**Kick-off: driverless reach truck**

Our customer runs its own warehouses, owns its trucks and pays for every repair. It needs a driverless reach truck to move pallets between floor and rack among people on foot. We expect to build 300 a year, at a works cost below €40,000 each.

**Loads**
- Rated load 1,500 kg at 500 mm from the fork face; lift 5 m. At the top beam 1,000 kg is enough.
- Pallets 1,200 mm deep, 1,000 mm wide and 150 mm high, closed underneath, up to 1,000 kg laden. Fork openings lie 25 to 120 mm above the floor and 75 to 350 mm either side of the middle.
- Correct a pallet's position by at least 80 mm each way; tip the load back by at least 3°.

**Where it must fit**
- Doors: 3.0 m high. The forks must rise 1.5 m without the truck outgrowing them.
- Lanes: 1.5 m wide.
- Length with a pallet carried for travel: 2.8 m at most.
- Unladen mass: 3,200 kg at most.

**Duty**
- 1.5 m/s laden on the level, and ramps of 3%.
- Floor to top beam in 40 s, laden.
- Three hours' work between charges at the existing lane-side stations, 48 V and 100 A, whose contacts stand 250 mm above the floor.
- Dry indoor floors.

**Safety and upkeep**
- ISO 3691-4 applies. The truck must stay stable and steerable with the rated load fully out.
- The customer's fitters must be able to change battery, filters and wheels with hand tools and a jack, without a crane.

Processes and suppliers are open. Show early which choices hold the cost down.

## Design

## What the pallet and the doors demand

A closed pallet cannot have wheels under it, so it is picked ahead of the legs and then drawn back over them. The rated load weighs 14.7 kN. Its centre lies 748 mm ahead of the mast rails' middle, which gives 11.0 kN m in the mast. Fully out, it hangs 691 mm ahead of the load wheels and tips the truck with 1,500 × 0.691 = 1,036 kg m.

| Choice | Option | At the brief's limits | Result |
|---|---|---|---|
| Reach | Scissors on a fixed mast | 500 mm reach plus about 200 folded: 14.7 × 1.448 = 21 kN m in the rails | Loses: mast bends about twice as far |
| | Mast rolls between the legs | 11 kN m at any reach | Chosen |
| Legs | Straddle the pallet | 1,100 gap + two 170 legs + two 70 safety edges = 1,580 mm | Too wide |
| | 860 mm apart, pallet lifted over them | 1,337 mm overall | Chosen |
| Mast | Two stages | 2,460 stroke + 800 overlap + 210 base = 3,470 mm | Fails the door |
| | Three stages | Rails end at 2,625 mm | Chosen |
| Battery | Lying flat, 580 deep | 420 mm longer: 2.86 m | Too long |
| | On edge across the body, 160 deep | 2.44 m | Chosen |

## Why the reach is 500 mm

With the mast out, the fork plate's back stands at 790 + 500 = 1,290 mm from the steering axis. The leg ends stop at 1,275 mm. The forks can therefore shift sideways at floor level. The bars behind the plate reach 325 + 100 = 425 mm from the middle, inside legs that start at 430.

The mast rides on four rollers in channels that also form the legs. With about 1,090 kg of mast and carriage, each front roller carries about 23 kN. Roller friction and a 3% slope ask about 2 kN of the reach cylinder. Its 40 mm bore and 25 mm rod give 11 kN at nine tenths of the 160 bar relief pressure.

## Lifting without growing

A central 70 mm ram lifts the carriage 1,700 mm through chains that double its stroke. Two 45 mm plungers then raise the middle stage 1,610 mm, and chains raise the inner stage as far again. The blade tops reach 90 + 1,700 + 3,220 = 5,010 mm.

All three rams share one oil line. Carriage and forks weigh about 270 kg, so the free lift needs 2 × 1,770 × 9.81 / 3,848 mm², close to 90 bar. The plungers also lift the stages and need close to 130 bar. The carriage therefore rises first without a sequence valve.

The rails are 156 mm deep with 16 mm walls. Each has a section modulus of 138 cm³, so 5.5 kN m bends it by 40 MPa. Sideways sway matters more than strength, hence outer and middle ties up to 80 mm deep.

## Tilt and side shift on one shaft

The fork frame hangs on a 60 mm shaft, and a cylinder pushes 235 mm below it. The load asks 14.7 × 622 / 235 = 39 kN; the 70 mm bore gives 55 kN. Tilt runs from 2° down to 4° up, and the shift is 100 mm each way. The forks stand 540 mm over the blades, well inside the pallet's openings.

## One driven, steered wheel

- **Traction:** at about 4.4 t laden, a 3% ramp and 2% rolling resistance take 2.16 kN, or 370 N m at the 343 mm wheel. A 22 N m motor through 21:1 gives about 430 N m after losses.
- **Steering:** with the truck empty and the mast in, an estimated 2,050 kg rests on the wheel. Turning it at a standstill takes roughly 20.1 kN × 0.6 × 40 mm = 480 N m. The drive gives 420 continuously and 1,000 at peak, through 200:1, so turning on the spot draws briefly on the peak.
- **Bearings:** a four-point slewing ring carries the gearbox. Its recess and both motor pilots are milled in one set-up, because they set the gears' centre distance and the traction motor's alignment.

## Weight behind the load

Eight flame-cut slabs, about 590 kg together, stand beside the drive wheel. With these alone the truck would weigh about 2,850 kg, and I estimate 640 kg on the drive wheel with the rated load out. That is 14.7% of the total, just under the 15% I want for steering and braking. So a ninth slab, 70 mm thick and 52 kg, lies on the right-hand four, and longer rods clamp that stack: (640 + 52) / (4,350 + 52) = 15.7%. That is only 32 kg over the 15%, so the drive wheel's load must be weighed with the rated load out. All pieces add up to about 2,900 kg, to be weighed, where I budgeted 2,500.

The electrical panel ends 5 mm above the ninth slab. It goes in over the rods, and is then lowered to its screws.

## Made for 300 a year

The cost aim rules out large dies. An injection mould for a rear cover over a metre wide would take years to repay, so it and the hood are vacuum formed. The structure is cut plate and rolled channel, welded in jigs.

| Pieces | Material | Process | What it asks of the shape |
|---|---|---|---|
| Chassis, reach and fork carriage | S355, light parts S235 | Laser, drill, weld | Flat outlines, room for torch and reamer |
| Mast rails, leg tracks | S355 channel | Sawn, drilled | Constant section along each piece |
| Heavy mast ties | S355, 40 to 80 mm | Flame-cut | Simple bows, no fine detail |
| Ballast | S235, 100 and 70 mm | Flame-cut | One outline, turned over for the other side |
| Lid, console, mast cheeks | S235, 2 mm | Laser, brake | Straight bends |
| Rear cover, hood | ABS | Vacuum formed | 3° and 4° draft, open edges trimmed |
| Pins; chain sheaves | 42CrMo4; C45 | Turned | Round, standard bearing seats |
| Steering gears | 42CrMo4 | Hobbed, hardened | Through bores, ground |
| Hose sheaves | Acetal | Turned | Round, grooves open outward |

Motors, gearbox, cylinders, valves, rollers, wheels, forks, battery and most electronics are bought.

## Lines that follow the mast

Hoses and cable hang in a U between body and mast, 1,210 mm long where full reach takes 1,110. They then run over their own sheaves, which bend the DN10 hose to 90 mm inside and the DN6 hoses to 76. They part at unions, so one length can be changed alone. The fixed oil runs up the outer stage are steel pipe.

## People in the lanes

Scanners stand at both leg tips and at the back, and a foam safety edge surrounds the skirt. The controller holds 0.3 m/s with the mast out or the forks above 500 mm.

## Building and opening it

The chassis is welded and coated, then takes wheels, ballast, drive unit and hydraulics. The mast is built upright on its carriage and rolled in from the front; covers follow. For service:

- The hood slides off astern alone for the filter.
- The battery rolls out to the right once both side panels, the plugs and two screws are off. Its 200 kg need a roller table 313 mm high, which isn't in the model yet.
- A load wheel drops out below when its axle is drawn.

## Check against the brief

| Target | Verdict |
|---|---|
| 1,500 kg at 500 mm | Met for lift pressure, 130 of 160 bar, and static rail stress, about 66 of 355 MPa at full shift; fatigue at the tie welds to be worked out, stability to be tested |
| 5 m lift; 1,000 kg there | Height met, 5,010 mm at the blades; the pallet's underside is then at 4,890, so the buyer must give the top beam's height; stability at height to be tested |
| Pallets to 1,000 kg | Met for tipping moment: their centre lies 624 mm out, where the rated moment allows about 1,270 kg |
| Fork openings | Met: blades at 50 to 90 mm, 170 to 270 from the middle |
| Shift 80 mm, tilt back 3° | Met: 100 mm, 4° |
| Door 3.0 m | Met: 2,665 mm at the lidar |
| 1.5 m lift within it | Met: 1.7 m, backrest at 2,680 mm |
| Lane 1.5 m | Met: 1,337 mm; but 81 mm a side is under the 0.5 m that ISO 3691-4 asks beside people, so the buyer must close such lanes to people or run them as that standard's operating hazard zones |
| Length 2.8 m | Met: 2.44 m, pallet at the heels |
| Mass 3,200 kg | Estimated 2,900; to be weighed |
| 1.5 m/s; 3% ramp | Met: 500°/s at the wheel is 1.5 m/s; 370 of 430 N m |
| Top in 40 s | Met: 4,920 / 150 = 33 s |
| Three hours per charge | 9.6 kWh at an estimated 2.8 kW gives 3.4 h to empty; three hours take 88%, which the supplier must allow; to be tested |
| 48 V, 100 A stations | Height met: contact plate at 250 mm; it lies 60 mm inside the safety edge, so the contacts' reach must be checked |
| Dry indoor floors | Met: polyurethane tyres |
| ISO 3691-4; stable and steerable with the load out | To be tested; an estimated 15.7% rests on the drive wheel |
| Fitters' work | Met by layout for filter and load wheels; battery needs its table; drive wheel to be tested |
| €40,000 | Not costed, quotes to be gathered; formed covers and plate weldments serve it |

These weak spots stay open:

- At full shift the bars behind the fork plate pass the legs by only 5 mm, and the plate passes the scanner guards by 8. The tolerances must be summed before release, and the bars shortened if they use up the gap. A square-cornered floor pallet pressed to the heels there would touch the guards, which reach 3 mm past the heels, so the controller must stop with it 20 mm ahead of the heels.
- Rated load at full shift is estimated to lean the raised mast 10 mm; if it measures more, the ties must grow.
- With the rated load fully out and fully shifted, one load wheel carries about 2.0 t, which its supplier must confirm.
- Cut edges come sharp, so the works dresses them by 0.2 to 0.5 mm before coating.

design.py (build123d, millimetres) builds the pieces and their assembly, and ends with product, the parts list, where each made piece names the folder of its shop programs. Its other words: bodies: what moves as one, the first standing still; joins: how the copies of a body hold; joints: a tree, each at 0 in the pose drawn; stops: copies that meet at the end of a range; loops: pins that close a linkage; couples: gears, screws, belts and cables; rolls: how it runs on the floor; cables: drawn only; order: each copy with the way it comes from, and how far; show: about six seconds of the product at work; along: threaded on before the wire is fixed; yearly: how many are made in a year; spec: the ratings, loads, sizes and flows of such a product; drives: what moves each axis; tools: tool points with their payload; unit: two parts of one bought reducer or screw. Part 1 of 7:

FILE: design.py
"""Driverless reach truck: 1,500 kg at 500 mm, 5 m lift, three-stage mast, fork tilt and side shift."""

import functools
import math

from build123d import *

# x runs along the forks, y to the left, z up; the origin is on the floor under the steering axis.

SIDES = (-1, 1)
UP, DOWN, AHEAD, ASTERN, LEFT, RIGHT = (0, 0, 1), (0, 0, -1), (1, 0, 0), (-1, 0, 0), (0, 1, 0), (0, -1, 0)
CLEAR = {3: 3.4, 4: 4.5, 5: 5.5, 6: 6.6, 8: 9, 10: 11, 12: 13.5, 16: 17.5}
PITCH = {3: 0.5, 4: 0.7, 5: 0.8, 6: 1, 8: 1.25, 10: 1.5, 12: 1.75, 16: 2, 20: 2.5}
SHEET, LEAD_IN = 2, 1


def circle_of(count, diameter, start=0, centre=(0, 0)):
    turns = [math.radians(start + 360 * k / count) for k in range(count)]
    return [(centre[0] + diameter / 2 * math.cos(a), centre[1] + diameter / 2 * math.sin(a)) for a in turns]


def grid(us, vs):
    return [(u, v) for u in us for v in vs]


def both(offset, centre=0):
    return (centre - offset, centre + offset)


# ---- Body plan: a crowned back, a short flat, a round corner, a straight side
HALF_WIDTH, BACK_X = 600, -265
CROWN_R, CROWN_ANGLE, CROWN_FLAT, CORNER_R = 2000, 11, 15, 250
CROWN_LENGTH = CROWN_R * math.radians(CROWN_ANGLE)
SILL_Z, SKIRT_TOP, SKIRT_T, SEAM_X = 45, 310, 10, 65
SKIRT_SLOT = (345, 135, 165)  # half length round the back, lower and upper edge
COVER_TOP, COVER_WALL, COVER_DRAFT = 1238, 2.8, 3
PANEL_PROUD, PANEL_EDGE, PANEL_BEVEL, REBATE, LEDGE_SLOPE, TRIM_T = 4, 476, 13, 6, 4, 2
LEDGE = [(0, 1207), (250, 1207), (440, 1205), (490, 1196), (540, 1178), (610, 1175), (680, 1182), (740, 1204), (790, 1238), (830, 1274)]  # length round the back, height
COVER_BOLT_Z, COVER_POST = (400, 865, 1130), (40, 12)
HOOD_Z, HOOD_TOP, HOOD_INSET, HOOD_R, HOOD_DRAFT, HOOD_WALL = 1240, 1335, 3, 60, 4, 3
HOOD_BOLTS, HOOD_ARM_T = grid((-110, 140), both(360)), 12
HOOD_DUCT = (120, 0, 90)  # cable way up into the console; it is open ahead, so that the hood slides off astern with all leads in place

# ---- Tower
BULKHEAD_X, FRONT_X, WALL_T, SIDE_T = 205, 405, 12, 15
RIDGE_Z, RIDGE_HALF, SHOULDER_ANGLE, LID_LIP = 1563, 170, 17, 30
RIDGE_PLATE = (60, 80, 10)  # rear end, half width, thickness
INNER_HALF, PANEL_Y = HALF_WIDTH - SIDE_T, HALF_WIDTH - SHEET
WALL_XS = (BULKHEAD_X + WALL_T / 2, FRONT_X - WALL_T / 2)
SIDE_BOLT_Z, LID_BOLT_Y, ANTENNA = (370, 860, 1340), (-520, -240, 240, 520), (295, 400)
KEY_SWITCH = (265, 575)  # the reset button stands opposite, on the far side
COVER_HOLE = 8  # wide for its M6 screw, so that the covers' gaps can be set
CONSOLE_X, CONSOLE_SLOPE, STOP_BUTTON, HORN = 30, 76, (75, 1430), (66, 115)
CONSOLE_BOLTS = grid((78, 112), both(60))
SCREEN, SCREEN_DROP = (200, 135), 105
LAMP = (470, 1405)
FRONT_LAMP = (540, 1340)
WINDOW, HOSE_WINDOW, WIRE_WINDOW, FAN = (190, 50, 20), (245, 960), (-330, 975), (230, 1130, 114)
UNION_D, UNION_STEP, GROMMET_D = 20, 32, 16  # ISO 8434-1 size 12S, M20 x 1.5
WALL_PORTS = [(-385 - UNION_STEP * k, 1380) for k in range(4)]  # lift hose, cable and the two carriage hoses to the mast
CHARGER, CHARGE_LEAD, CHARGE_FUSE = (290, 250), 14, (430, 1130)  # on the far side
HATCHES, HATCH_LAP, HATCH_T = [(520, 315, 865), (310, 905, 1450)], 24, 1.5  # half width, lower and upper edge of the front wall's openings, which one sheet closes
HATCH_BOLTS = [(side * (half + HATCH_LAP / 2), z) for half, low, high in HATCHES for side, z in grid(SIDES, (low, (low + high) / 2, high))] + grid(
    both(260), (HATCHES[0][1] - HATCH_LAP / 2, HATCHES[0][2] + HATCH_LAP / 2, HATCHES[1][2] + HATCH_LAP / 2))

# ---- Legs
LEG_TOP, LEG_END, LEG_INNER, LEG_PLATE_T = 185, 1265, 430, 8
HOUSING_X, HOUSING_TOP, HOUSING_T, END_T = 1000, 210, 5, 10
CHANNEL_FLANGE, CHANNEL_WALL = 52, 16  # tracks and mast rails are 1 wider inside than their rollers, and their raceways stay unpainted
TRACK_DEPTH, TRACK_Z, TRACK_BACK = LEG_TOP - SILL_Z, (LEG_TOP + SILL_Z) / 2, LEG_INNER + CHANNEL_FLANGE
AXLE_X, LOAD_WHEEL_D, LOAD_WHEEL_W = 1155, 200, 90
BEARING_BORE, BEARING_D, BEARING_W, SHIM_T = 35, 72, 27, 3  # 3207 double-row ball bearing
WHEEL_Y = TRACK_BACK + SHIM_T
AXLE_SHOULDER, AXLE_HEAD, AXLE_BOLTS = 42, (76, 6), circle_of(3, 60, 90)
END_BOLTS = grid((TRACK_BACK - CHANNEL_WALL / 2, HALF_WIDTH - SIDE_T / 2), (70, 160))
END_PROUD = 3  # the leg's end plate reaches so far past the flank, and keeps a rim round its outer countersinks
SCANNER_W, SCANNER_H, SCAN_PLANE, SCANNER_BOLTS, SCANNER_GLAND = 80, 95, 67, grid((0,), both(28)), (-30, 0)  # IEC 61496-3 type 3; its lead leaves the top, in the blind quarter
SCANNER_Y, SCANNER_OUT = 612, 54  # its axis stands outside the flank, so that it looks astern along the whole body
GUARD_Y, GUARD_R, GUARD_SLOPE, GUARD_HEIGHT, GUARD_T = 508, SCANNER_W / 2 + 4, 35, 114, 4  # its inner edge clears the fork plate, lowered and fully shifted, by 8
GUARD_BOLTS, SCANNER_LEAD = grid((520, 547), both(25, GUARD_HEIGHT / 2)), (570, 185)
REAR_SCANNER_X, SHELF_T, SHELF_HALF, SHELF_TONGUE = -245, 8, 150, (-198, 46)  # it stands in a window of the skirt; the shelves reach in so far, and are twice so wide
SHELF_X, SHELF_Z = REAR_SCANNER_X - SCANNER_W / 2 - 3, sum(SKIRT_SLOT[1:]) / 2 - SCAN_PLANE - SHELF_T
SHELF_ZS = (SHELF_Z, SHELF_Z + SHELF_T + SCANNER_H + 6)
REFLECTOR, EDGE_END, EDGE_H, EDGE_WIRE_AT = (1220, 95), 700, 55, 100
EDGE_T, EDGE_AT_BACK = 70, 105  # outermost all round, 82 behind the shelves; it switches within 10, and gives 57 more where the truck stops in 56 from 0.3 m/s
LEG_DUCT, CONDUIT, KERB_W = (370, 555), (1085, 140, 20, 2), 30  # the conduit past the wheel: start, length, width and wall

# ---- Drive bay
BAY_Y, BAY_T, BAY_X, FLOOR_T, DECK_Z, DECK_T = 290, 25, -228, 25, 475, 25
BALLAST_T, TOP_BALLAST_T, BALLAST_COUNT, BALLAST_GAP, BALLAST_RODS = 100, 70, 4, 5, [(-170, 370), (130, 500)]  # the top one lies on the right-hand stack only
TIP_PAD = (-50, 470, 100)  # place and size
FLOOR_TOP, DECK_TOP = SILL_Z + FLOOR_T, DECK_Z + DECK_T
BALLAST_TOP = FLOOR_TOP + BALLAST_COUNT * BALLAST_T
DECK_BOLTS = grid((-160, 0, 160), both(BAY_Y + BAY_T / 2))
DRIVE_WHEEL_D, DRIVE_WHEEL_W, WHEEL_BOLTS = 343, 114, circle_of(5, 80, 90)
DRIVE_AXLE_Z, LAYSHAFT_Y, HELICAL_RATIO, BEVEL_RATIO = DRIVE_WHEEL_D / 2, 100, 3, 7
MODULE, RING_TEETH, PINION_TEETH, BACKLASH, GEAR_W, GEAR_Z, GEAR_BORE = 3, 96, 24, 0.25, 30, 405, 150
STEER_Y = -MODULE * (RING_TEETH + PINION_TEETH) / 2
PINION_W, PINION_BORE, KEY_W, KEYWAY_TO = 50, 32, 10, 19.3
SLEW_D, SLEW_RACE, SLEW_H, SLEW_RECESS = 290, 225, 35, (222, 3)  # the recess that centres it: inner diameter and depth
SLEW_INNER_BOLTS, SLEW_OUTER_BOLTS = circle_of(8, 186, 22.5), circle_of(8, 264, 22.5)
MOTOR_PILOT, MOTOR_H, MOTOR_BOLTS = 120, 320, circle_of(4, 196, 45)
STEER_PILOT, STEER_H, STEER_R, STEER_NOSE, STEER_BOLTS = 60, 320, 52, 60, grid(both(68), both(22))
HOME_SWITCH, HOSE_DROP, WIRE_DROP = (0, 170), (-113, 235), (-150, -215)
HOME_Z, HOME_LENGTH = GEAR_Z - 18, 100  # its face, set 2 over the gearbox's hump

# ---- Hydraulic unit, battery and electrics
TRAY_T, PUMP, STAND_HALF, STAND_H, STAND_T = 10, (-40, 430), 96, 150, 8
PUMP_BOLTS, PUMP_Z = circle_of(4, 176, 45), BALLAST_TOP + TRAY_T + STAND_H
TANK_Y, TANK_Z, TANK_W, TANK_D, TANK_H, TANK_END_T, TANK_TAB = 430, 680, 250, 150, 520, 12, (40, 6)  # 17 litres; it is filled to the sight glass with 14.4, of which the rams take 8.4
TANK_X = BULKHEAD_X - TANK_TAB[1] - TANK_D / 2
TANK_BOLTS = grid(both(90, TANK_Y), (TANK_Z - 25, TANK_Z + TANK_H + 25))
FILTER_Y, BREATHER_Y, SUCTION_Y, TANK_PORT, DIP_GAP = 80, -10, -60, 27, 60  # the dip tube ends so far over the bottom
BAFFLE_Y, BAFFLE_H, BAFFLE_T = 10, 150, 3
SIGHT_Z, SIGHT_BOSS_D, SMALL_PORT = 1110, 52, 16  # the glass lies behind the left side panel; M16 x 1.5
DRAIN, LEVEL_SWITCH, LEVEL_PROBE = (0, 95), (-40, -100), 140  # in the bottom; the switch trips with 4 litres left, 2 under the lowest working level
VALVE, VALVE_BOLTS = (225, 700), grid(both(55), both(75))
BATTERY, BED_Z, BATTERY_Z = (160, 1000, 580), LEG_TOP + WALL_T, SKIRT_TOP + 3  # it rolls out over the right sill
TOWER_X = (BULKHEAD_X + FRONT_X) / 2
BATTERY_BOLTS, BED_BOLTS = grid((TOWER_X - 20,), both(BATTERY[1] / 2 + 20)), grid(both(30, TOWER_X), both(375))
PLUG_X, PLUG_YS = 335, (-370, 390)  # to the truck; to the charging plate
PANEL, PANEL_T = (-555, 140, 545, 1220), 6  # its lower edge clears the top ballast by 5
PANEL_BOLTS = grid((-540, 125), (555, 1205))
PANEL_X = BULKHEAD_X - PANEL_T
DEVICES = {  # middle y and z; width, height and depth; sockets; cooling fins
    "Traction inverter": (-465, 655, 160, 180, 70, 4, 7),
    "Pump inverter": (-285, 655, 160, 180, 70, 4, 7),
    "Steering fuse": (-160, 655, 50, 110, 40, 2, 0),
    "Steering drive": (-495, 850, 110, 140, 50, 3, 4),
    "Main contactor": (-385, 850, 70, 120, 70, 2, 0),
    "Main fuse": (-300, 850, 50, 140, 40, 2, 0),
    "Converter": (-195, 850, 100, 150, 50, 3, 4),
    "Computer": (-440, 1110, 200, 160, 60, 6, 9),
    "Safety controller": (-210, 1110, 230, 130, 60, 10, 0),
    "Network switch": (-70, 850, 70, 130, 50, 3, 0),
}
BOARD, BOARD_AT, BOARD_BOLTS, SPACER_H = (160, 100, 1.6), (20, 1110), grid(both(75), both(45)), 10
FAN_BOLTS = grid(both(52.5), both(52.5))

# ---- Sensor post
COLUMN_X, COLUMN_W, POST_X, POST_W, TUBE_WALL = 200, 80, 97, 70, 4
FOOT_W, FOOT_T, FOOT_BOLTS, POST_DUCT = 140, 10, grid(both(55), both(55)), (-18, 30)
FOOT_DOWELS, FOOT_DOWEL, FOOT_GAP = grid(both(55), (0,)), (8, 20), 2  # the covers keep the gap round the foot, and come off without it
HEAD_X, HEAD_L, HEAD_W, HEAD_Z, HEAD_H, CAP_T = 120, 210, 140, 1830, 195, 6
COLLAR_W, COLLAR_H, POST_TOP, LIDAR_PLATE = 130, 52, 2600, 120
LID_TOP = RIDGE_Z + SHEET
COLLAR_Z = HEAD_Z + HEAD_H + CAP_T
POST_Z = COLLAR_Z + COLLAR_H + CAP_T
LIDAR_BOLTS, REAR_CAMERA_Z = grid(both(42), both(24)), 1975

# ---- Reach carriage
REACH, BASE_Z, PLATE_T, BASE_X = 500, 190, 20, (412, 674)
BASE_TOP = BASE_Z + PLATE_T
CHEEK_X, CHEEK_Y, CHEEK_Z, CHEEK_TOP, GUSSET_T = 462, 520, 220, 478, 12
RUN_GAP, ROLLER_W, ROLLER_OUT, RACE_W, STUB_D, STUB_SPIGOT = 4, 30, 7, 25, 45, 40
BASE_HALF, REACH_SIDE_TOP, REACH_SIDE_H, WELD_LAND = LEG_INNER - RUN_GAP - PLATE_T, 280, 110, 8  # the sides rise past the base into slots of the gussets
THRUST_PAD = (70, 7.8)  # on each roller's race; it takes the side load to the channel's web
REACH_ROLLER_XS, REACH_ROLLER_D = (280, 700), 107
REACH_RAM_Y, REACH_RAM_Z, REACH_PIN_XS = 245, 130, (-170, 550)
CLEVIS_D, CLEVIS_GAP, LUG_T, LUG_H, LUG_R, ACCESS_D = 25, 34, 15, 60, 22, 34  # reamer and pin pass the access holes
CROSS_BAR = (12, 400, 60)  # thickness, half length and height
SET_SHIM = 2  # behind each roller and beside the mast; picked at assembly for 0.5 of play or less
REACH_WIRE, ENCODER_DUCT = (-150, 160), (-240, 160)

# ---- Mast
RAIL_X, RAIL_DEPTH, RAIL_LENGTH, MAST_HALF, STAGE_RISE = 598, 156, 2410, 300, 5
RAIL_BACK, RAIL_FRONT = both(RAIL_DEPTH / 2, RAIL_X)
MIDDLE_HALF, INNER_RAIL_HALF = MAST_HALF - CHANNEL_FLANGE - RUN_GAP, MAST_HALF - 2 * (CHANNEL_FLANGE + RUN_GAP)
CARRIAGE_HALF, STAGE_Z = INNER_RAIL_HALF - CHANNEL_FLANGE - RUN_GAP, BASE_TOP + STAGE_RISE
MAST_ROLLER_D, STAGE_ROLLER_ZS = 123, (65, 685)
STOP, STOP_Y = (RAIL_DEPTH - 2 * CHANNEL_WALL - 0.2, 30, 40), CHANNEL_WALL + 15.5  # over-travel stop in the top of each moving rail
MAIN_LIFT, FREE_LIFT, LIFTED = 1610, 1700, 930
SEAT_Y, SEAT_TOP, SEAT_BOLTS = MAST_HALF + SET_SHIM, CHEEK_TOP - 4, grid(both(45, RAIL_X), (240, 300, 390, 450))
MAST_DOWELS, MAST_DOWEL = grid((RAIL_X,), (232, 452)), (20, 35)  # they take the overturning moment, and are reamed with the mast set plumb
GUSSET_XS = (RAIL_BACK, BASE_X[1] - GUSSET_T)
RAM_X, RAM_Y, RAM_D, RAM_TOP = 482, 282, 60, 2355
PLUNGER_D, FREE_BORE, RAM_PORT, RAM_PORT_Z, FREE_PORT_Z, FREE_PORT_TURN = 45, 70, 18, 330, 338, 30  # ISO 6149 ports, M18 x 1.5
OUTER_TIE_HALF, TIE_KNEE_X, TIE_RELIEF = 355, 440, 8  # the outer ties pass the rams with necks 41 wide, and clear the rails' corners
MID_TIE_Z, MID_TIE_X, MID_TIE_T, TOP_TIE_Z, TOP_TIE_X, TOP_TIE_T, BAND_H, BAND_T = 1690, 366, 80, 2300, 305, 50, 150, 8
MIDDLE_TIE_ZS, MIDDLE_TIE_X, MIDDLE_TIE_T, TIE_ARM = (800, 1870), (410, 440), 80, (198, 238)  # at full lift they lie level with the thrust pads
WING, CRANE_EYE = (460, 560, 235, 265), (50, 180, 64, 30)  # the band's flanks: ends and heights of the slope; its eyes: place, height, outside, hole
WING_BOLT, BAND_HALF = (22, 2578), OUTER_TIE_HALF - 2  # ahead of the rail's middle; height
RIB_Z, RIB_T, RIB_END, BAND_DUCT = 2482, 12, 215, (-172, 2385)  # between band and rail; the slack-chain switch's lead
BRACKET_Z, BRACKET_T, BRACKET_EDGE, LEDGE_Z = 760, 10, 22, 2325
PIPE_BRACKET_Z = MID_TIE_Z + (MID_TIE_T - BRACKET_T) / 2
BRACKET_HOLES, TIE_HOLES = ([(x, y) for y, _ in WALL_PORTS] for x in (626, 465))
YOKE_Z, BEAM_T, HEAVY_T, LOW_TIE_Z, LOW_TIE_T, INNER_FOOT_Z, INNER_TIE_Z, INNER_TOP_Z, TIE_T = 2365, 60, 40, 220, 50, 275, 1115, 2540, 25
KNEE, KNEE_T, RAM_COLLAR = (38, 100), 12, (102, 20)  # under yoke and inner mid tie; round the free-lift ram
SHEAVE_X, SHEAVE_Z, SHEAVE_R, SHEAVE_OUTER, SHEAVE_CHEEK_T, STACK_W, CHAIN_AT = 410, 2554, 55, 192, 12, 36, 18
CHAIN_D, HOSE_D, CABLE_D, LIFT_D, PIPE_D = 15, 12, 7, 16, 12  # the carriage hoses are DN6, the lift hose is DN10
SHEAVE_RIM, KEEPERS, KEEPER_PLATE = 64, grid(both(22), (71,)), (66, 8)  # chains and hoses can't pass between rim and keepers
FREE_X, FREE_D, FREE_LENGTH, CROSSHEAD, FREE_PIN_Z = 520, 80, 980, (70, 70), 1390 + LIFTED / 2
MAIN_CHAIN_Y, FREE_CHAIN_Y = SHEAVE_OUTER - CHAIN_AT, CROSSHEAD[1] / 2 + CHAIN_AT
INNER_FOOT_TOP, INNER_TIE_TOP, TOP_TIE_TOP, YOKE_TOP = INNER_FOOT_Z + HEAVY_T, INNER_TIE_Z + BEAM_T, TOP_TIE_Z + TOP_TIE_T, YOKE_Z + BEAM_T
# Hoses roll on sheaves of their own, no tighter than EN 857 allows: R90 inside for DN10, R75 for DN6.
CLAMP_X, TOP_LINE_R, CROSS_LINE_R, LINE_RIM = SHEAVE_X + SHEAVE_R, 98, 82, 6  # where they run behind the inner stage; to their middles, and on to the rims
TOP_LINE_X, TOP_LINE_Z, TOP_BOSS_Y = CLAMP_X - TOP_LINE_R, 2532, SHEAVE_OUTER - STACK_W - SHEAVE_CHEEK_T
CROSS_LINE_X, CROSS_LINE_RISE, CROSS_BOSS_Y, CROSS_KEEPER = CLAMP_X + CROSS_LINE_R, 118, 64, CROSS_LINE_R + LINE_RIM + 9
HOSE_SHEAVE_AT, HOSE_SHEAVE_W, HOSE_AT, CABLE_AT, LIFT_AT, HOSE_KEEPER_L = 6, 32, (14, 30), 12, 27, 40  # places along a sheave's boss
LEDGE_HOLES = [(TOP_LINE_X - TOP_LINE_R, side * (TOP_BOSS_Y - sum(HOSE_AT) / 2) + y) for side, y in grid(SIDES, both(UNION_STEP / 2))]
CLAMP_Y, CLAMP_Z, CLAMP, CLAMP_BOLTS = (TOP_BOSS_Y + CROSS_BOSS_Y) / 2, 600, (12, 48, 20), both(40)  # thickness, half length and height of a half
HEIGHT_WIRE, HEIGHT_DRUM, HEIGHT_DUCT = (546, -66), (120, 80, 14), (450, -345)  # the encoder hangs under the base: its housing's size and width, and its front from the wire
HEIGHT_BOLTS = grid((-94, -14), both(30))
SLACK_REACH, SLACK_BOLTS = 36, grid(both(8), (-36,))  # a slack-chain switch from its chain

# ---- Fork carriage; heights are those of the lowered forks
FORK_Z, FORK_LENGTH, FORK_W, FORK_T, FORK_TIP, FORK_TAPER = 90, 1070, 100, 40, 16, 560
FORK_STATIONS = (150, 220, 260)  # 400, 540 and 620 over the blades; an EN 13698-1 pallet takes the first two
FORK_Y = FORK_STATIONS[1]
GROOVE_START, GROOVE_W, GROOVE_Z, TIP_POCKET = 130, 5, -8, (40, 10, 12)  # lead and sensor in the side of the blade, clear of the heel
BAR_Z, BAR_H, BAR_HALF, LIP_T, LIP_H = 126, 407, 400, 16, 13  # ISO 2328 class 2A
FORK_PLATE_X, BACKING_T, BACKING_H = 790, 20, 75
BACKING_HALF, CLIP_Y = 325, 40  # fully shifted, the bars still pass between the legs; the clip of the sensor hub's lead
FORK_BACK, BAR_TOP, BACKING_X = FORK_PLATE_X + LIP_T, BAR_Z + BAR_H, FORK_PLATE_X - BACKING_T
BACKING_ZS = (BAR_Z + LIP_H, BAR_TOP - LIP_H - BACKING_H)
CARRIAGE_ROLLER_ZS, CARRIAGE_X, CARRIAGE_Z = (300, 740), (556, 680), (150, 780)
CARRIAGE_INNER, CARRIAGE_FLOOR_TOP, ANCHOR_PLATE_Z, BRIDGE_Z, BRIDGE_T = CARRIAGE_HALF - PLATE_T, 170, 330, 560, 15
PIVOT_X, PIVOT_Z, PIVOT_D, PIVOT_HALF, BUSH_D, PIVOT_BOSS = 724, 470, 60, 410, 65, 43
DIMPLE, CLOCK_HOLE, BUSH_FLANGE = (10.5, 4), (8, 18), (75, 2)  # seat of a set screw in the pivot shaft, and the hole in its end that turns it there
UPRIGHT_Y, UPRIGHT_T, HANGER_Y = CARRIAGE_HALF + BUSH_FLANGE[1] + 0.5, 25, 280
TILT_Z, TILT_PIN_XS, TILT_RANGE, TILT_BAR = 235, (596, 738), (-2, 4), (715, 760, 145, 205)
EAR_GAP, EAR_T, EAR_TOP, EAR_ROOT = 37, 30, TILT_Z + 24, 10  # the tilt rod's fork is cut in one with the bar
TILT_BORE, TILT_D, TILT_PORTS, TILT_PORT = 70, 85, (35, 93), (12, 54, 22)  # in cap and gland, from the pin; ISO 6149 M12 x 1.5, its face from the axis, its adapter's height
SHIFT_X, SHIFT_Z, SHIFT_D, SHIFT, SHIFT_PISTON = 728, 345, 50, 100, 24
SHIFT_PORT_Y, SHIFT_PORT, SHIFT_ELBOW = 122, (10, 23), (20, 26, 16, 20)  # in both glands; ISO 6149 M10 x 1, its spot face from the axis; sizes as of a banjo
HOSE_TEES, TEE = [(CROSS_LINE_X + CROSS_LINE_R + u, -CROSS_BOSS_Y - at) for u, at in zip(both(14), HOSE_AT)], (20, 45, 22, 20)  # on the anchor plate
SHIFT_BOLTS, PAD_BOLT_YS = grid((0,), both(38)), (-90, 0, 90)
REST_W, REST_T, REST_Z, REST_BAR_ZS, REST_BAR_T, SLAT_YS, REST_BOLT_ZS = 40, 12, 393, (722, 970), 10, (-235, -75, 75, 235), (415, 490)
REST_X = FORK_BACK - REST_W
HEEL_Y, HEEL_BOLT_ZS = 350, (150, 215)
CAMERA_BOLT_YS, HUB_Z, NODE_Z, FORK_VALVE_Z, HEEL_DUCT_Z = both(55), 365, 640, 705, 285

# ---- The load
PALLET_X, PALLET, PALLET_DECK, BOX = 930, (1200, 1000, 150), 30, (1115, 920, 1220)


# ======================================================================================================================
# Frames and features that many pieces share

def frame(origin, z_dir, x_dir=None):
    return Location(Plane(origin, x_dir=x_dir or ((0, 1, 0) if abs(z_dir[0]) > 0.5 else (1, 0, 0)), z_dir=z_dir))


def lying(z, side=1, t=0):
    """A plate drawn in plan with its underside at z; turned over for the right side."""
    return Pos(0, 0, z) if side > 0 else Pos(0, 0, z + t) * Rot(180, 0, 0)


def lengthwise(side, y, t, x=0, z=0):
    """A plate drawn in side view, from y to y + t off the middle."""
    return frame((x, y + t if side > 0 else -y, z), RIGHT)


def crosswise(x, side=1, t=0, z=0):
    """A plate drawn in front view, from x to x + t; turned over for the right side."""
    return frame((x, 0, z), AHEAD) if side > 0 else frame((x + t, 0, z), ASTERN, RIGHT)


def on_back(x, y, z):
    """A unit that hangs on a face which looks astern."""
    return frame((x, y, z), ASTERN, RIGHT)


def in_plan(place, spots):
    """Where the holes of a unit that stands at place lie in the plate under it."""
    return [tuple((place * Pos(u, v)).position)[:2] for u, v in spots]


def span(u0, u1, v0, v1, radius=0, mode=Mode.ADD):
    with Locations(((u0 + u1) / 2, (v0 + v1) / 2)):
        if radius:
            RectangleRounded(abs(u1 - u0), abs(v1 - v0), radius, mode=mode)
        else:
            Rectangle(abs(u1 - u0), abs(v1 - v0), mode=mode)


def disc(u, v, d, mode=Mode.ADD):
    with Locations((u, v)):
        Circle(d / 2, mode=mode)


def window(u, v, width, height, radius):
    span(*both(width / 2, u), *both(height / 2, v), radius, Mode.SUBTRACT)


def shape(*corners, mode=Mode.ADD):
    Polygon(*corners, align=None, mode=mode)


def about_u(*half):
    """The corners of an outline that is symmetric about its first axis."""
    return [*half, *[(u, -v) for u, v in reversed(half)]]


def block(x0, x1, y0, y1, z0, z1, radius=0, mode=Mode.ADD):
    with BuildSketch(Plane.XY.offset(z0)) as outline:
        span(x0, x1, y0, y1, radius)
    extrude(outline.sketch, z1 - z0, mode=mode)


def boss(d, start, way, length, mode=Mode.ADD):
    with Locations(frame(start, way)):
        Cylinder(d / 2, length, align=(Align.CENTER, Align.CENTER, Align.MIN), mode=mode)


def bore(d, start, way, length):
    boss(d, start, way, length, Mode.SUBTRACT)


def seat(d, start, way, length, chamfers=1):
    """A fitted hole, with a lead-in at its mouth or at both ends."""
    r, far = d / 2, LEAD_IN * (chamfers - 1)
    end = [(r, length - far), (r + far, length)] if far else [(r, length)]
    revolve(frame(start, way) * half_section((0, 0), (r + LEAD_IN, 0), (r, LEAD_IN), *end, (0, length)), Axis(start, way), mode=Mode.SUBTRACT)


def seats(d, spots, t, chamfers=1):
    for u, v in spots:
        seat(d, (u, v, t), DOWN, t, chamfers)


def holes(d, spots):
    with Locations(*spots):
        Hole(d / 2)


def countersunk(d, spots, z, sunk=0):
    """Seats for ISO 10642 heads in the face at z, so far under it."""
    with Locations(*[(u, v, z) for u, v in spots]):
        CounterSinkHole(CLEAR[d] / 2, 1.12 * d + sunk, counter_sink_angle=90)


def half_section(*corners):
    """Radius and height of each corner, for a revolve about z."""
    with BuildSketch(Plane.XZ) as section:
        shape(*corners)
    return section.sketch


def ring_section(inside, outside, z0, z1, edge=0.5):
    r, R = inside / 2, outside / 2
    rim = [(R - edge, z0), (R, z0 + edge), (R, z1 - edge), (R - edge, z1)]
    return half_section(*rim, *([(r + edge, z1), (r, z1 - edge), (r, z0 + edge), (r + edge, z0)] if inside else [(0, z1), (0, z0)]))


def strip(plane, t, radius, *corners):
    """Section of a bent sheet whose outer face follows the corners, turning left at each."""
    with BuildSketch(plane) as section:
        with BuildLine():
            FilletPolyline(*corners, radius=radius + t)
            offset(amount=t, side=Side.LEFT)
        make_face()
    return section.sketch


def box_section(w, h, wall=TUBE_WALL):
    with BuildSketch() as section:
        RectangleRounded(w, h, 2 * wall)
        RectangleRounded(w - 2 * wall, h - 2 * wall, wall, mode=Mode.SUBTRACT)
    return section.sketch


def channel_section(depth):
    with BuildSketch() as section:
        span(*both(depth / 2), 0, CHANNEL_FLANGE)
        span(*both(depth / 2 - CHANNEL_WALL), CHANNEL_WALL, CHANNEL_FLANGE, mode=Mode.SUBTRACT)
    return section.sketch


def gear_section(teeth):
    """Involute teeth of 20 degrees, with one tooth on the x axis."""
    pitch_r, pressure = MODULE * teeth / 2, math.radians(20)
    base, root, tip = pitch_r * math.cos(pressure), pitch_r - 1.25 * MODULE, pitch_r + MODULE

    def half_angle(r):
        a = math.acos(min(base / r, 1))
        return (math.pi * MODULE / 2 - BACKLASH) / (2 * pitch_r) + math.tan(pressure) - pressure - math.tan(a) + a

    def at(r, a):
        return (r * math.cos(a), r * math.sin(a))

    start, step, edges = max(base, root), 2 * math.pi / teeth, []
    radii = (start, (start + tip) / 2, tip)
    for k in range(teeth):
        rising, falling = ([at(r, k * step + way * half_angle(r)) for r in radii] for way in SIDES)
        feet = [at(root, k * step + a) for a in (-half_angle(start), half_angle(start), step - half_angle(start))]
        edges += [Edge.make_three_point_arc(*rising), Edge.make_line(rising[2], falling[2]), Edge.make_three_point_arc(*falling), Edge.make_line(feet[1], feet[2])]
        if start > root:
            edges += [Edge.make_line(feet[0], rising[0]), Edge.make_line(falling[0], feet[1])]
    return Face(Wire(edges))


def round_the_back(length, inset=0, turn=90):
    """Place and outward normal on the left half of the body plan, so far along it from the middle of the back."""
    x, y, heading = BACK_X, 0, 0
    for run, radius in ((CROWN_LENGTH, CROWN_R), (CROWN_FLAT, 0), (CORNER_R * math.radians(turn - CROWN_ANGLE), CORNER_R), (math.inf, 0)):
        run = min(run, length)
        length -= run
        if radius:
            after = heading + run / radius
            x, y, heading = x + radius * (math.cos(heading) - math.cos(after)), y + radius * (math.sin(after) - math.sin(heading)), after
        else:
            x, y = x + run * math.sin(heading), y + run * math.cos(heading)
    normal = Vector(-math.cos(heading), math.sin(heading))
    return Vector(x, y) - normal * inset, normal


def plan(inset, front, turn=90):
    """The body seen from above, so far inside its skin, cut off square at x = front."""
    start, corner = CROWN_LENGTH + CROWN_FLAT, CORNER_R * math.radians(turn - CROWN_ANGLE)
    left = [round_the_back(s, inset, turn)[0] for s in (0, CROWN_LENGTH, start, start + corner / 2, start + corner)]
    left.append(Vector(front, left[-1].Y + (front - left[-1].X) * math.tan(math.radians(90 - turn))))
    right = [Vector(p.X, -p.Y) for p in left]
    with BuildSketch() as outline:
        with BuildLine():
            Polyline(right[4], right[5], left[5], left[4])
            ThreePointArc(left[4], left[3], left[2])
            Line(left[2], left[1])
            ThreePointArc(left[1], left[0], right[1])
            Line(right[1], right[2])
            ThreePointArc(right[2], right[3], right[4])
        make_face()
    return outline.sketch


COVER_TURN = 90 - COVER_DRAFT
COVER_POST_AT = 760  # length round the back


def cover_post_frame(side, z=0):
    """On the inside of the cover's straight flank: x along the flank, y up, z outward."""
    p, n = round_the_back(COVER_POST_AT, COVER_WALL, COVER_TURN)
    return frame((p.X, side * p.Y, z), (n.X, side * n.Y, 0), (-side * n.Y, n.X, 0))


def shoulder_z(y):
    return RIDGE_Z - max(abs(y) - RIDGE_HALF, 0) * math.tan(math.radians(SHOULDER_ANGLE))


def shoulder_normal(y):
    a = math.radians(math.copysign(SHOULDER_ANGLE, y))
    return Vector(0, math.sin(a), math.cos(a))


def on_lid(x, y):
    return frame(Vector(x, y, shoulder_z(y)) + shoulder_normal(y) * SHEET, tuple(shoulder_normal(y)))


def device_bolts(width, height):
    """A small unit has two screws, a larger one four."""
    return grid(both(width / 2 - 12) if width >= 100 else (0,), both(height / 2 - 8))


def device_sockets(width, height, count):
    return grid([(k - (count - 1) / 2) * 22 for k in range(count)], both(height / 2 - 36))


LAMP_SIZE, ENCODER_SIZE, NODE_SIZE, HUB_SIZE = (34, 100, 22), (40, 100, 60), (130, 130, 40), (90, 120, 16)
CAMERA_SIZE, CHARGER_SIZE, FORK_VALVE_SIZE, FUSE_SIZE = (60, 80, 24), (180, 90, 8), (130, 120, 60), (50, 100, 40)
ENCODER_WIRE = 26  # where the wire leaves the housing, along its length
NODE_SOCKETS = 5


# ======================================================================================================================
# Chassis: one weldment

def gable(bottom):
    with BuildSketch() as outline:
        half = [(INNER_HALF, bottom), (INNER_HALF, SKIRT_TOP), (PANEL_Y, SKIRT_TOP), (PANEL_Y, shoulder_z(PANEL_Y)), (RIDGE_HALF, RIDGE_Z)]
        shape(*half, *[(-y, z) for y, z in reversed(half)])
        fillet([v for v in outline.vertices() if v.Y > HOOD_TOP], 6)
    return outline.sketch


def tap_for_covers():
    for side, z in grid(SIDES, SIDE_BOLT_Z):
        bore(6, (side * PANEL_Y, z, WALL_T / 2), (-side, 0, 0), 14)
    for y in LID_BOLT_Y:
        n = shoulder_normal(y)
        bore(6, (y, shoulder_z(y), WALL_T / 2), (-n.Y, -n.Z, 0), 14)


def make_bulkhead():
    with BuildPart() as part:
        with BuildSketch():
            add(gable(SILL_Z))
            span(*both(RIDGE_PLATE[1]), RIDGE_Z - RIDGE_PLATE[2], RIDGE_Z, mode=Mode.SUBTRACT)
            window(*HOSE_WINDOW, *WINDOW)
            window(*WIRE_WINDOW, *WINDOW)
            window(REACH_RAM_Y, REACH_RAM_Z + 10, 60, 84, 8)
        extrude(amount=WALL_T)
        holes(FAN[2], [FAN[:2]])
        holes(GROMMET_D, [ENCODER_DUCT, *grid(both(LAMP[0]), (LAMP[1],))])
        holes(8, TANK_BOLTS + [(VALVE[0] + u, VALVE[1] + v) for u, v in VALVE_BOLTS])
        holes(6, PANEL_BOLTS)
        holes(5, [(y, LAMP[1] + v) for y in both(LAMP[0]) for _, v in device_bolts(*LAMP_SIZE[:2])])
        holes(5, [(REACH_WIRE[0] + v, REACH_WIRE[1]) for _, v in device_bolts(*ENCODER_SIZE[:2])])
        holes(5, [(CHARGE_FUSE[0], CHARGE_FUSE[1] + v) for _, v in device_bolts(*FUSE_SIZE[:2])])
        holes(4, [(FAN[0] + u, FAN[1] + v) for u, v in FAN_BOLTS])
        tap_for_covers()
    return part.part


def make_front_wall():
    with BuildPart() as part:
        with BuildSketch():
            add(gable(LEG_TOP))
            with Locations(CHARGE_FUSE), GridLocations(0, 28, 1, 6):  # air outlet; the driver reaches the fuse holder's screws through it
                SlotOverall(160, 12, mode=Mode.SUBTRACT)
            for half, low, high in HATCHES:
                span(*both(half), low, high, 30, Mode.SUBTRACT)
        extrude(amount=WALL_T)
        holes(6, HATCH_BOLTS)
        holes(UNION_D, WALL_PORTS)
        holes(GROMMET_D, grid(both(FRONT_LAMP[0]), FRONT_LAMP[1:]))
        holes(5, [(y, FRONT_LAMP[1] + v) for y in both(FRONT_LAMP[0]) for _, v in device_bolts(*LAMP_SIZE[:2])])
        tap_for_covers()
    return part.part


def make_battery_floor():
    with BuildPart() as part:
        with BuildSketch():
            span(BULKHEAD_X + WALL_T, FRONT_X - WALL_T, *both(INNER_HALF))
        extrude(amount=WALL_T)
        holes(GROMMET_D, grid(LEG_DUCT[:1], both(LEG_DUCT[1])))
        holes(8, BED_BOLTS)
    return part.part


def make_right_side_plate(side=-1):
    """Flank of the skirt, outer face of the leg and wheel housing in one."""
    with BuildPart() as part:
        with BuildSketch():
            shape((SEAM_X, SILL_Z), (LEG_END, SILL_Z), (LEG_END, HOUSING_TOP), (HOUSING_X, HOUSING_TOP), (HOUSING_X, LEG_TOP),
                  (FRONT_X + 25, LEG_TOP), (FRONT_X, LEG_TOP + 25), (FRONT_X, SKIRT_TOP), (SEAM_X, SKIRT_TOP))
        extrude(amount=SIDE_T)
        holes(AXLE_SHOULDER, [(AXLE_X, LOAD_WHEEL_D / 2)])
        holes(6, [(AXLE_X + u, LOAD_WHEEL_D / 2 + v) for u, v in AXLE_BOLTS] + [REFLECTOR])
        for _, z in END_BOLTS[2:]:
            bore(8, (LEG_END, z, SIDE_T / 2), ASTERN, 18)
        if side > 0:
            holes(GROMMET_D, grid(both(CHARGE_LEAD, CHARGER[0]), CHARGER[1:]))
            holes(5, [(CHARGER[0] + u, CHARGER[1] + v) for u, v in device_bolts(*CHARGER_SIZE[:2])])
    return part.part


def make_left_side_plate():
    return make_right_side_plate(1)


def make_right_track(side=-1):
    length = LEG_END - BULKHEAD_X - WALL_T
    with BuildPart() as part:
        extrude(channel_section(TRACK_DEPTH), length)
        bore(BEARING_BORE, (side * (LOAD_WHEEL_D / 2 - TRACK_Z), 0, length - LEG_END + AXLE_X), LEFT, CHANNEL_WALL)
        for _, z in END_BOLTS[:2]:
            bore(8, (z - TRACK_Z, CHANNEL_WALL / 2, length), DOWN, 18)
    return part.part


def make_left_track():
    return make_right_track(1)


def make_leg_plate():
    with BuildPart() as part:
        with BuildSketch():
            span(FRONT_X, HOUSING_X, TRACK_BACK, INNER_HALF)
        extrude(amount=LEG_PLATE_T)
    return part.part


def make_wheel_kerb():
    with BuildPart() as part:
        with BuildSketch():
            span(HOUSING_X, LEG_END, LEG_INNER, INNER_HALF)
            span(HOUSING_X + 25, LEG_END, LEG_INNER + KERB_W, INNER_HALF, mode=Mode.SUBTRACT)
        extrude(amount=HOUSING_TOP - LEG_TOP)
    return part.part


def make_leg_conduit():
    """Takes the scanner's lead past the load wheel."""
    _, length, width, wall = CONDUIT
    with BuildPart() as part:
        extrude(box_section(width, width, wall), length)
    return part.part


def make_wheel_hood():
    with BuildPart() as part:
        with BuildSketch():
            span(HOUSING_X, LEG_END, LEG_INNER, HALF_WIDTH, 3)
        extrude(amount=HOUSING_T)
    return part.part


def make_skirt():
    p, n = round_the_back(EDGE_WIRE_AT)
    with BuildPart() as part:
        extrude(plan(0, SEAM_X), SKIRT_TOP - SILL_Z)
        extrude(plan(SKIRT_T, SEAM_X), SKIRT_TOP - SILL_Z, mode=Mode.SUBTRACT)
        for half, low, high in (SKIRT_SLOT, (SHELF_TONGUE[1] + 1, SHELF_ZS[0], SHELF_ZS[1] + SHELF_T)):
            with BuildSketch(Plane.XY.offset(low - SILL_Z)):
                shape(*about_u(*[tuple(round_the_back(half, inset)[0])[:2] for inset in (-40, 2 * SKIRT_T)]))
            extrude(amount=high - low, dir=UP, mode=Mode.SUBTRACT)
        bore(16, (p.X + n.X, -p.Y - n.Y, EDGE_H / 3), (-n.X, n.Y, 0), SKIRT_T + 2)  # the safety edge's lead
    return part.part


def shelf_outline():
    with BuildSketch() as outline:
        shape(*about_u((SHELF_X, SHELF_HALF / 2), (BACK_X - 5, SHELF_HALF), (BACK_X + 40, SHELF_HALF)))
        fillet([v for v in outline.vertices() if v.X < BACK_X], 8)
        add(plan(0, SEAM_X), mode=Mode.SUBTRACT)
        span(BACK_X - 10, SHELF_TONGUE[0], *both(SHELF_TONGUE[1]), 6)
    return outline.sketch


REAR_SCANNER = frame((REAR_SCANNER_X, 0, SHELF_ZS[0] + SHELF_T), UP, ASTERN)


def make_scanner_shelf():
    with BuildPart() as part:
        extrude(shelf_outline(), SHELF_T, dir=UP)
        holes(CLEAR[5], in_plan(REAR_SCANNER, SCANNER_BOLTS))
        holes(GROMMET_D, in_plan(REAR_SCANNER, [SCANNER_GLAND]))
    return part.part


def make_ballast_floor():
    with BuildPart() as part:
        with BuildSketch():
            span(BACK_X, BULKHEAD_X, BAY_Y, INNER_HALF)
            span(BACK_X, REACH_PIN_XS[0] + 60, REACH_RAM_Y - 45, BAY_Y)  # ear under the reach cylinder's lugs
            add(plan(SKIRT_T, BULKHEAD_X), mode=Mode.INTERSECT)
        extrude(amount=FLOOR_T)
        holes(16, BALLAST_RODS)
    return part.part


def make_tip_pad():
    """Meets the floor if the body leans."""
    with BuildPart() as part:
        with BuildSketch():
            RectangleRounded(TIP_PAD[2], TIP_PAD[2], 20)
        extrude(amount=FLOOR_T)
    return part.part


def make_bay_wall():
    with BuildPart() as part:
        with BuildSketch():
            span(BAY_X, BULKHEAD_X, FLOOR_TOP, DECK_Z)
        extrude(amount=BAY_T)
        holes(ACCESS_D, [(REACH_PIN_XS[0], REACH_RAM_Z)])
        for x, _ in DECK_BOLTS[::2]:
            bore(12, (x, DECK_Z, BAY_T / 2), RIGHT, 24)
    return part.part


def make_clevis_lug():
    with BuildPart() as part:
        with BuildSketch():
            shape((-40, -LUG_H), (40, -LUG_H), (LUG_R + 3, 0), (-LUG_R - 3, 0))
            Circle(LUG_R + 3)
        extrude(amount=LUG_T)
        seats(CLEVIS_D, [(0, 0)], LUG_T)
    return part.part


def make_ridge_plate():
    with BuildPart() as part:
        with BuildSketch():
            span(RIDGE_PLATE[0], FRONT_X - WALL_T, *both(RIDGE_PLATE[1]))
        extrude(amount=RIDGE_PLATE[2])
        holes(POST_DUCT[1], [(COLUMN_X + POST_DUCT[0], 0)])
        holes(10, [(COLUMN_X + u, v) for u, v in FOOT_BOLTS])
        holes(FOOT_DOWEL[0], [(COLUMN_X + u, v) for u, v in FOOT_DOWELS])
        holes(6, CONSOLE_BOLTS)
    return part.part


def make_cover_post():
    with BuildPart() as part:
        with BuildSketch():
            span(*both(COVER_POST[0] / 2), SKIRT_TOP, COVER_BOLT_Z[-1] + 30)
        extrude(amount=COVER_POST[1])
        holes(6, grid((0,), COVER_BOLT_Z))
    return part.part


def make_post_tie():
    ends = [(cover_post_frame(1) * Pos(u, 0, -COVER_POST[1])).position for u in both(COVER_POST[0] / 2)]
    with BuildPart() as part:
        with BuildSketch():
            shape((ends[1].X, ends[1].Y), (ends[1].X, INNER_HALF - 25), (BULKHEAD_X, INNER_HALF - 25), (BULKHEAD_X, ends[0].Y), (ends[0].X, ends[0].Y))
        extrude(amount=HOOD_ARM_T)
    return part.part


def make_hood_arm():
    with BuildPart() as part:
        with BuildSketch():
            span(HOOD_BOLTS[0][0] - 25, BULKHEAD_X, *both(25))
        extrude(amount=HOOD_ARM_T)
        holes(6, [(x, 0) for x, _ in HOOD_BOLTS[::2]])
    return part.part


# ======================================================================================================================
# Ballast, legs and load wheels

def make_ballast(t=BALLAST_T):
    with BuildPart() as part:
        with BuildSketch() as outline:
            span(BACK_X, BULKHEAD_X - BALLAST_GAP, BAY_Y + BAY_T + BALLAST_GAP, HALF_WIDTH)
            add(plan(SIDE_T + BALLAST_GAP, BULKHEAD_X), mode=Mode.INTERSECT)
            fillet(outline.vertices().group_by(Axis.X)[-1] + [outline.vertices().sort_by(Axis.X)[0]], 15)
        extrude(amount=t)
        holes(20, BALLAST_RODS)
    return part.part


def make_top_ballast():
    return make_ballast(TOP_BALLAST_T)


def make_leg_end(side=1):
    """Closes the track, and carries buffer and scanner."""
    with BuildPart() as part:
        with BuildSketch():
            span(side * LEG_INNER, side * (HALF_WIDTH + END_PROUD), SILL_Z, HOUSING_TOP + HOUSING_T, 4)
        extrude(amount=END_T)
        countersunk(8, [(side * y, z) for y, z in END_BOLTS], END_T)
        holes(6, [(side * y, SILL_Z + z) for y, z in GUARD_BOLTS] + [(side * (LEG_INNER + 20), TRACK_Z)])
        holes(GROMMET_D, [(side * SCANNER_LEAD[0], SCANNER_LEAD[1])])
    return part.part


def make_right_leg_end():
    return make_leg_end(-1)

def make_scanner_guard():
    """Both flanges are alike, so that it is turned over for the right leg."""
    root, slope, scanner_at = 2 * GUARD_T + 2, math.radians(GUARD_SLOPE), frame((SCANNER_OUT, SCANNER_Y, 0), UP, (1, 1, 0))
    u, y = SCANNER_OUT + GUARD_R * math.cos(slope), SCANNER_Y - GUARD_R * math.sin(slope)
    with BuildPart() as part:
        extrude(strip(Plane.XZ.offset(-GUARD_Y), GUARD_T, GUARD_T, (root, GUARD_HEIGHT), (0, GUARD_HEIGHT), (0, 0), (root, 0)), HALF_WIDTH - GUARD_Y, dir=LEFT)
        for z in (0, GUARD_HEIGHT - GUARD_T):
            with BuildSketch(Plane.XY.offset(z)) as flange:
                with BuildLine():
                    Polyline((SCANNER_OUT, SCANNER_Y + GUARD_R), (root, SCANNER_Y + GUARD_R), (root, GUARD_Y), (u - (y - GUARD_Y) * math.tan(slope), GUARD_Y), (u, y))
                    ThreePointArc((u, y), (SCANNER_OUT + GUARD_R, SCANNER_Y), (SCANNER_OUT, SCANNER_Y + GUARD_R))
                make_face()
                fillet(flange.vertices().group_by(Axis.X)[0].sort_by(Axis.Y)[-1], 15)
            extrude(amount=GUARD_T, dir=UP)
        for y, z in GUARD_BOLTS:
            bore(CLEAR[6], (0, y, z), AHEAD, GUARD_T)
        holes(CLEAR[5], in_plan(scanner_at, SCANNER_BOLTS))
        holes(GROMMET_D, in_plan(scanner_at, [SCANNER_GLAND]))
    return part.part


AXLE_STEPS = (HALF_WIDTH - WHEEL_Y - LOAD_WHEEL_W, HALF_WIDTH - TRACK_BACK + CHANNEL_WALL - 1)
PIN_R = BEARING_BORE / 2 - 0.015


def make_load_axle():
    shoulder, head = AXLE_SHOULDER / 2 - 0.025, AXLE_HEAD[0] / 2
    with BuildPart() as part:
        revolve(half_section((0, -AXLE_STEPS[1]), (PIN_R - 1, -AXLE_STEPS[1]), (PIN_R, 1 - AXLE_STEPS[1]), (PIN_R, -AXLE_STEPS[0]), (shoulder - 0.5, -AXLE_STEPS[0]),
                             (shoulder, 0.5 - AXLE_STEPS[0]), (shoulder, 0), (head, 0), (head, AXLE_HEAD[1] - 1), (head - 1, AXLE_HEAD[1]), (0, AXLE_HEAD[1])), Axis.Z)
        countersunk(6, AXLE_BOLTS, AXLE_HEAD[1])
    return part.part


DISTANCE_TUBE = (42, 3)


def make_distance_tube():
    with BuildPart() as part:
        extrude(annulus(DISTANCE_TUBE[0] - 2 * DISTANCE_TUBE[1], DISTANCE_TUBE[0]), LOAD_WHEEL_W - 2 * BEARING_W)
    return part.part


def annulus(inside, outside):
    with BuildSketch() as section:
        Circle(outside / 2)
        Circle(inside / 2, mode=Mode.SUBTRACT)
    return section.sketch


def make_shim():
    """At a load wheel it is lapped to suit the leg, so that the axle's screws clamp the inner rings."""
    with BuildPart() as part:
        extrude(annulus(BEARING_BORE + 0.5, 45), SHIM_T)
    return part.part


# ======================================================================================================================
# Drive, hydraulics and electrics

def make_drive_plate():
    with BuildPart() as part:
        with BuildSketch():
            span(-190, 190, *both(BAY_Y + BAY_T), 12)
            window(*HOSE_DROP, 40, 80, 15)  # hoses to the reach cylinder
            window(*WIRE_DROP, 40, 60, 15)  # leads to the low sensors
        extrude(amount=DECK_T)
        extrude(annulus(SLEW_RECESS[0], SLEW_D), SLEW_RECESS[1], mode=Mode.SUBTRACT)
        holes(MOTOR_PILOT, [(0, 0)])
        holes(STEER_PILOT, [(0, STEER_Y)])
        holes(CLEAR[12], DECK_BOLTS)
        holes(CLEAR[10], SLEW_OUTER_BOLTS)
        holes(10, MOTOR_BOLTS)
        holes(8, [(u, STEER_Y + v) for u, v in STEER_BOLTS])
        holes(12, [HOME_SWITCH])
    return part.part


def make_ring_gear():
    with BuildPart() as part:
        extrude(gear_section(RING_TEETH), GEAR_W, dir=UP)
        holes(GEAR_BORE, [(0, 0)])
        holes(CLEAR[10], SLEW_INNER_BOLTS)
    return part.part


def make_steering_pinion():
    with BuildPart() as part:
        extrude(gear_section(PINION_TEETH), PINION_W, dir=UP)
        holes(PINION_BORE, [(0, 0)])
        block(0, KEYWAY_TO, *both(KEY_W / 2), 0, PINION_W, mode=Mode.SUBTRACT)  # DIN 6885 keyway
    return part.part


def make_pump_tray():
    with BuildPart() as part:
        with BuildSketch():
            span(BACK_X, 160, BAY_Y + BAY_T + BALLAST_GAP, 535)
            add(plan(SIDE_T + BALLAST_GAP, BULKHEAD_X), mode=Mode.INTERSECT)
        extrude(amount=TRAY_T)
        holes(CLEAR[16], BALLAST_RODS)
    return part.part


def make_pump_stand():
    with BuildPart() as part:
        extrude(strip(Plane.YZ, STAND_T, 10, (STAND_HALF, 0), (STAND_HALF, STAND_H), (-STAND_HALF, STAND_H), (-STAND_HALF, 0)), 80, both=True)
        holes(112, [(0, 0)])
        holes(8, PUMP_BOLTS)
    return part.part


def make_tank_shell():
    with BuildPart() as part:
        extrude(box_section(TANK_D, TANK_W), TANK_H - 2 * TANK_END_T)
        bore(22, (0, TANK_W / 2, SIGHT_Z - TANK_Z - TANK_END_T), RIGHT, TUBE_WALL)
    return part.part


def make_sight_boss():
    with BuildPart() as part:
        extrude(annulus(TANK_PORT, SIGHT_BOSS_D), TANK_END_T)
    return part.part


def make_tank_bottom(lid=False):
    with BuildPart() as part:
        with BuildSketch():
            RectangleRounded(TANK_D, TANK_W, 2 * TUBE_WALL)
        extrude(amount=TANK_END_T)
        holes(TANK_PORT, [(0, FILTER_Y if lid else SUCTION_Y)])  # M27 x 2
        holes(SMALL_PORT, [(0, BREATHER_Y)] if lid else [DRAIN, LEVEL_SWITCH])
    return part.part


def make_tank_lid():
    return make_tank_bottom(lid=True)


def make_tank_baffle():
    """Stands between dip tube and suction port; the tank drains through its lower corners."""
    with BuildPart() as part:
        with BuildSketch() as outline:
            span(*both(TANK_D / 2 - TUBE_WALL - 1), 0, BAFFLE_H)
            chamfer(outline.vertices().group_by(Axis.Y)[0], 12)
        extrude(amount=BAFFLE_T)
    return part.part


def make_tank_tab():
    with BuildPart() as part:
        with BuildSketch():
            span(*both(TANK_W / 2 - 15), -TANK_TAB[0], TANK_TAB[0], 6)
        extrude(amount=TANK_TAB[1])
        holes(CLEAR[8], [(y - TANK_Y, 25) for y, _ in TANK_BOLTS[::2]])
    return part.part


def make_electrical_panel():
    with BuildPart() as part:
        with BuildSketch():
            span(*PANEL, 8)
            window(*WIRE_WINDOW, WINDOW[0] + 16, WINDOW[1] + 16, WINDOW[2] + 8)
        extrude(amount=PANEL_T)
        holes(CLEAR[6], PANEL_BOLTS)
        holes(5, [(y + u, z + v) for y, z, w, h, *_ in DEVICES.values() for u, v in device_bolts(w, h)])
        holes(3, [(BOARD_AT[0] + u, BOARD_AT[1] + v) for u, v in BOARD_BOLTS])
    return part.part


def make_io_board():
    with BuildPart() as part:
        with BuildSketch():
            Rectangle(*BOARD[:2])
        extrude(amount=BOARD[2])
        holes(3.2, BOARD_BOLTS)
    return part.part
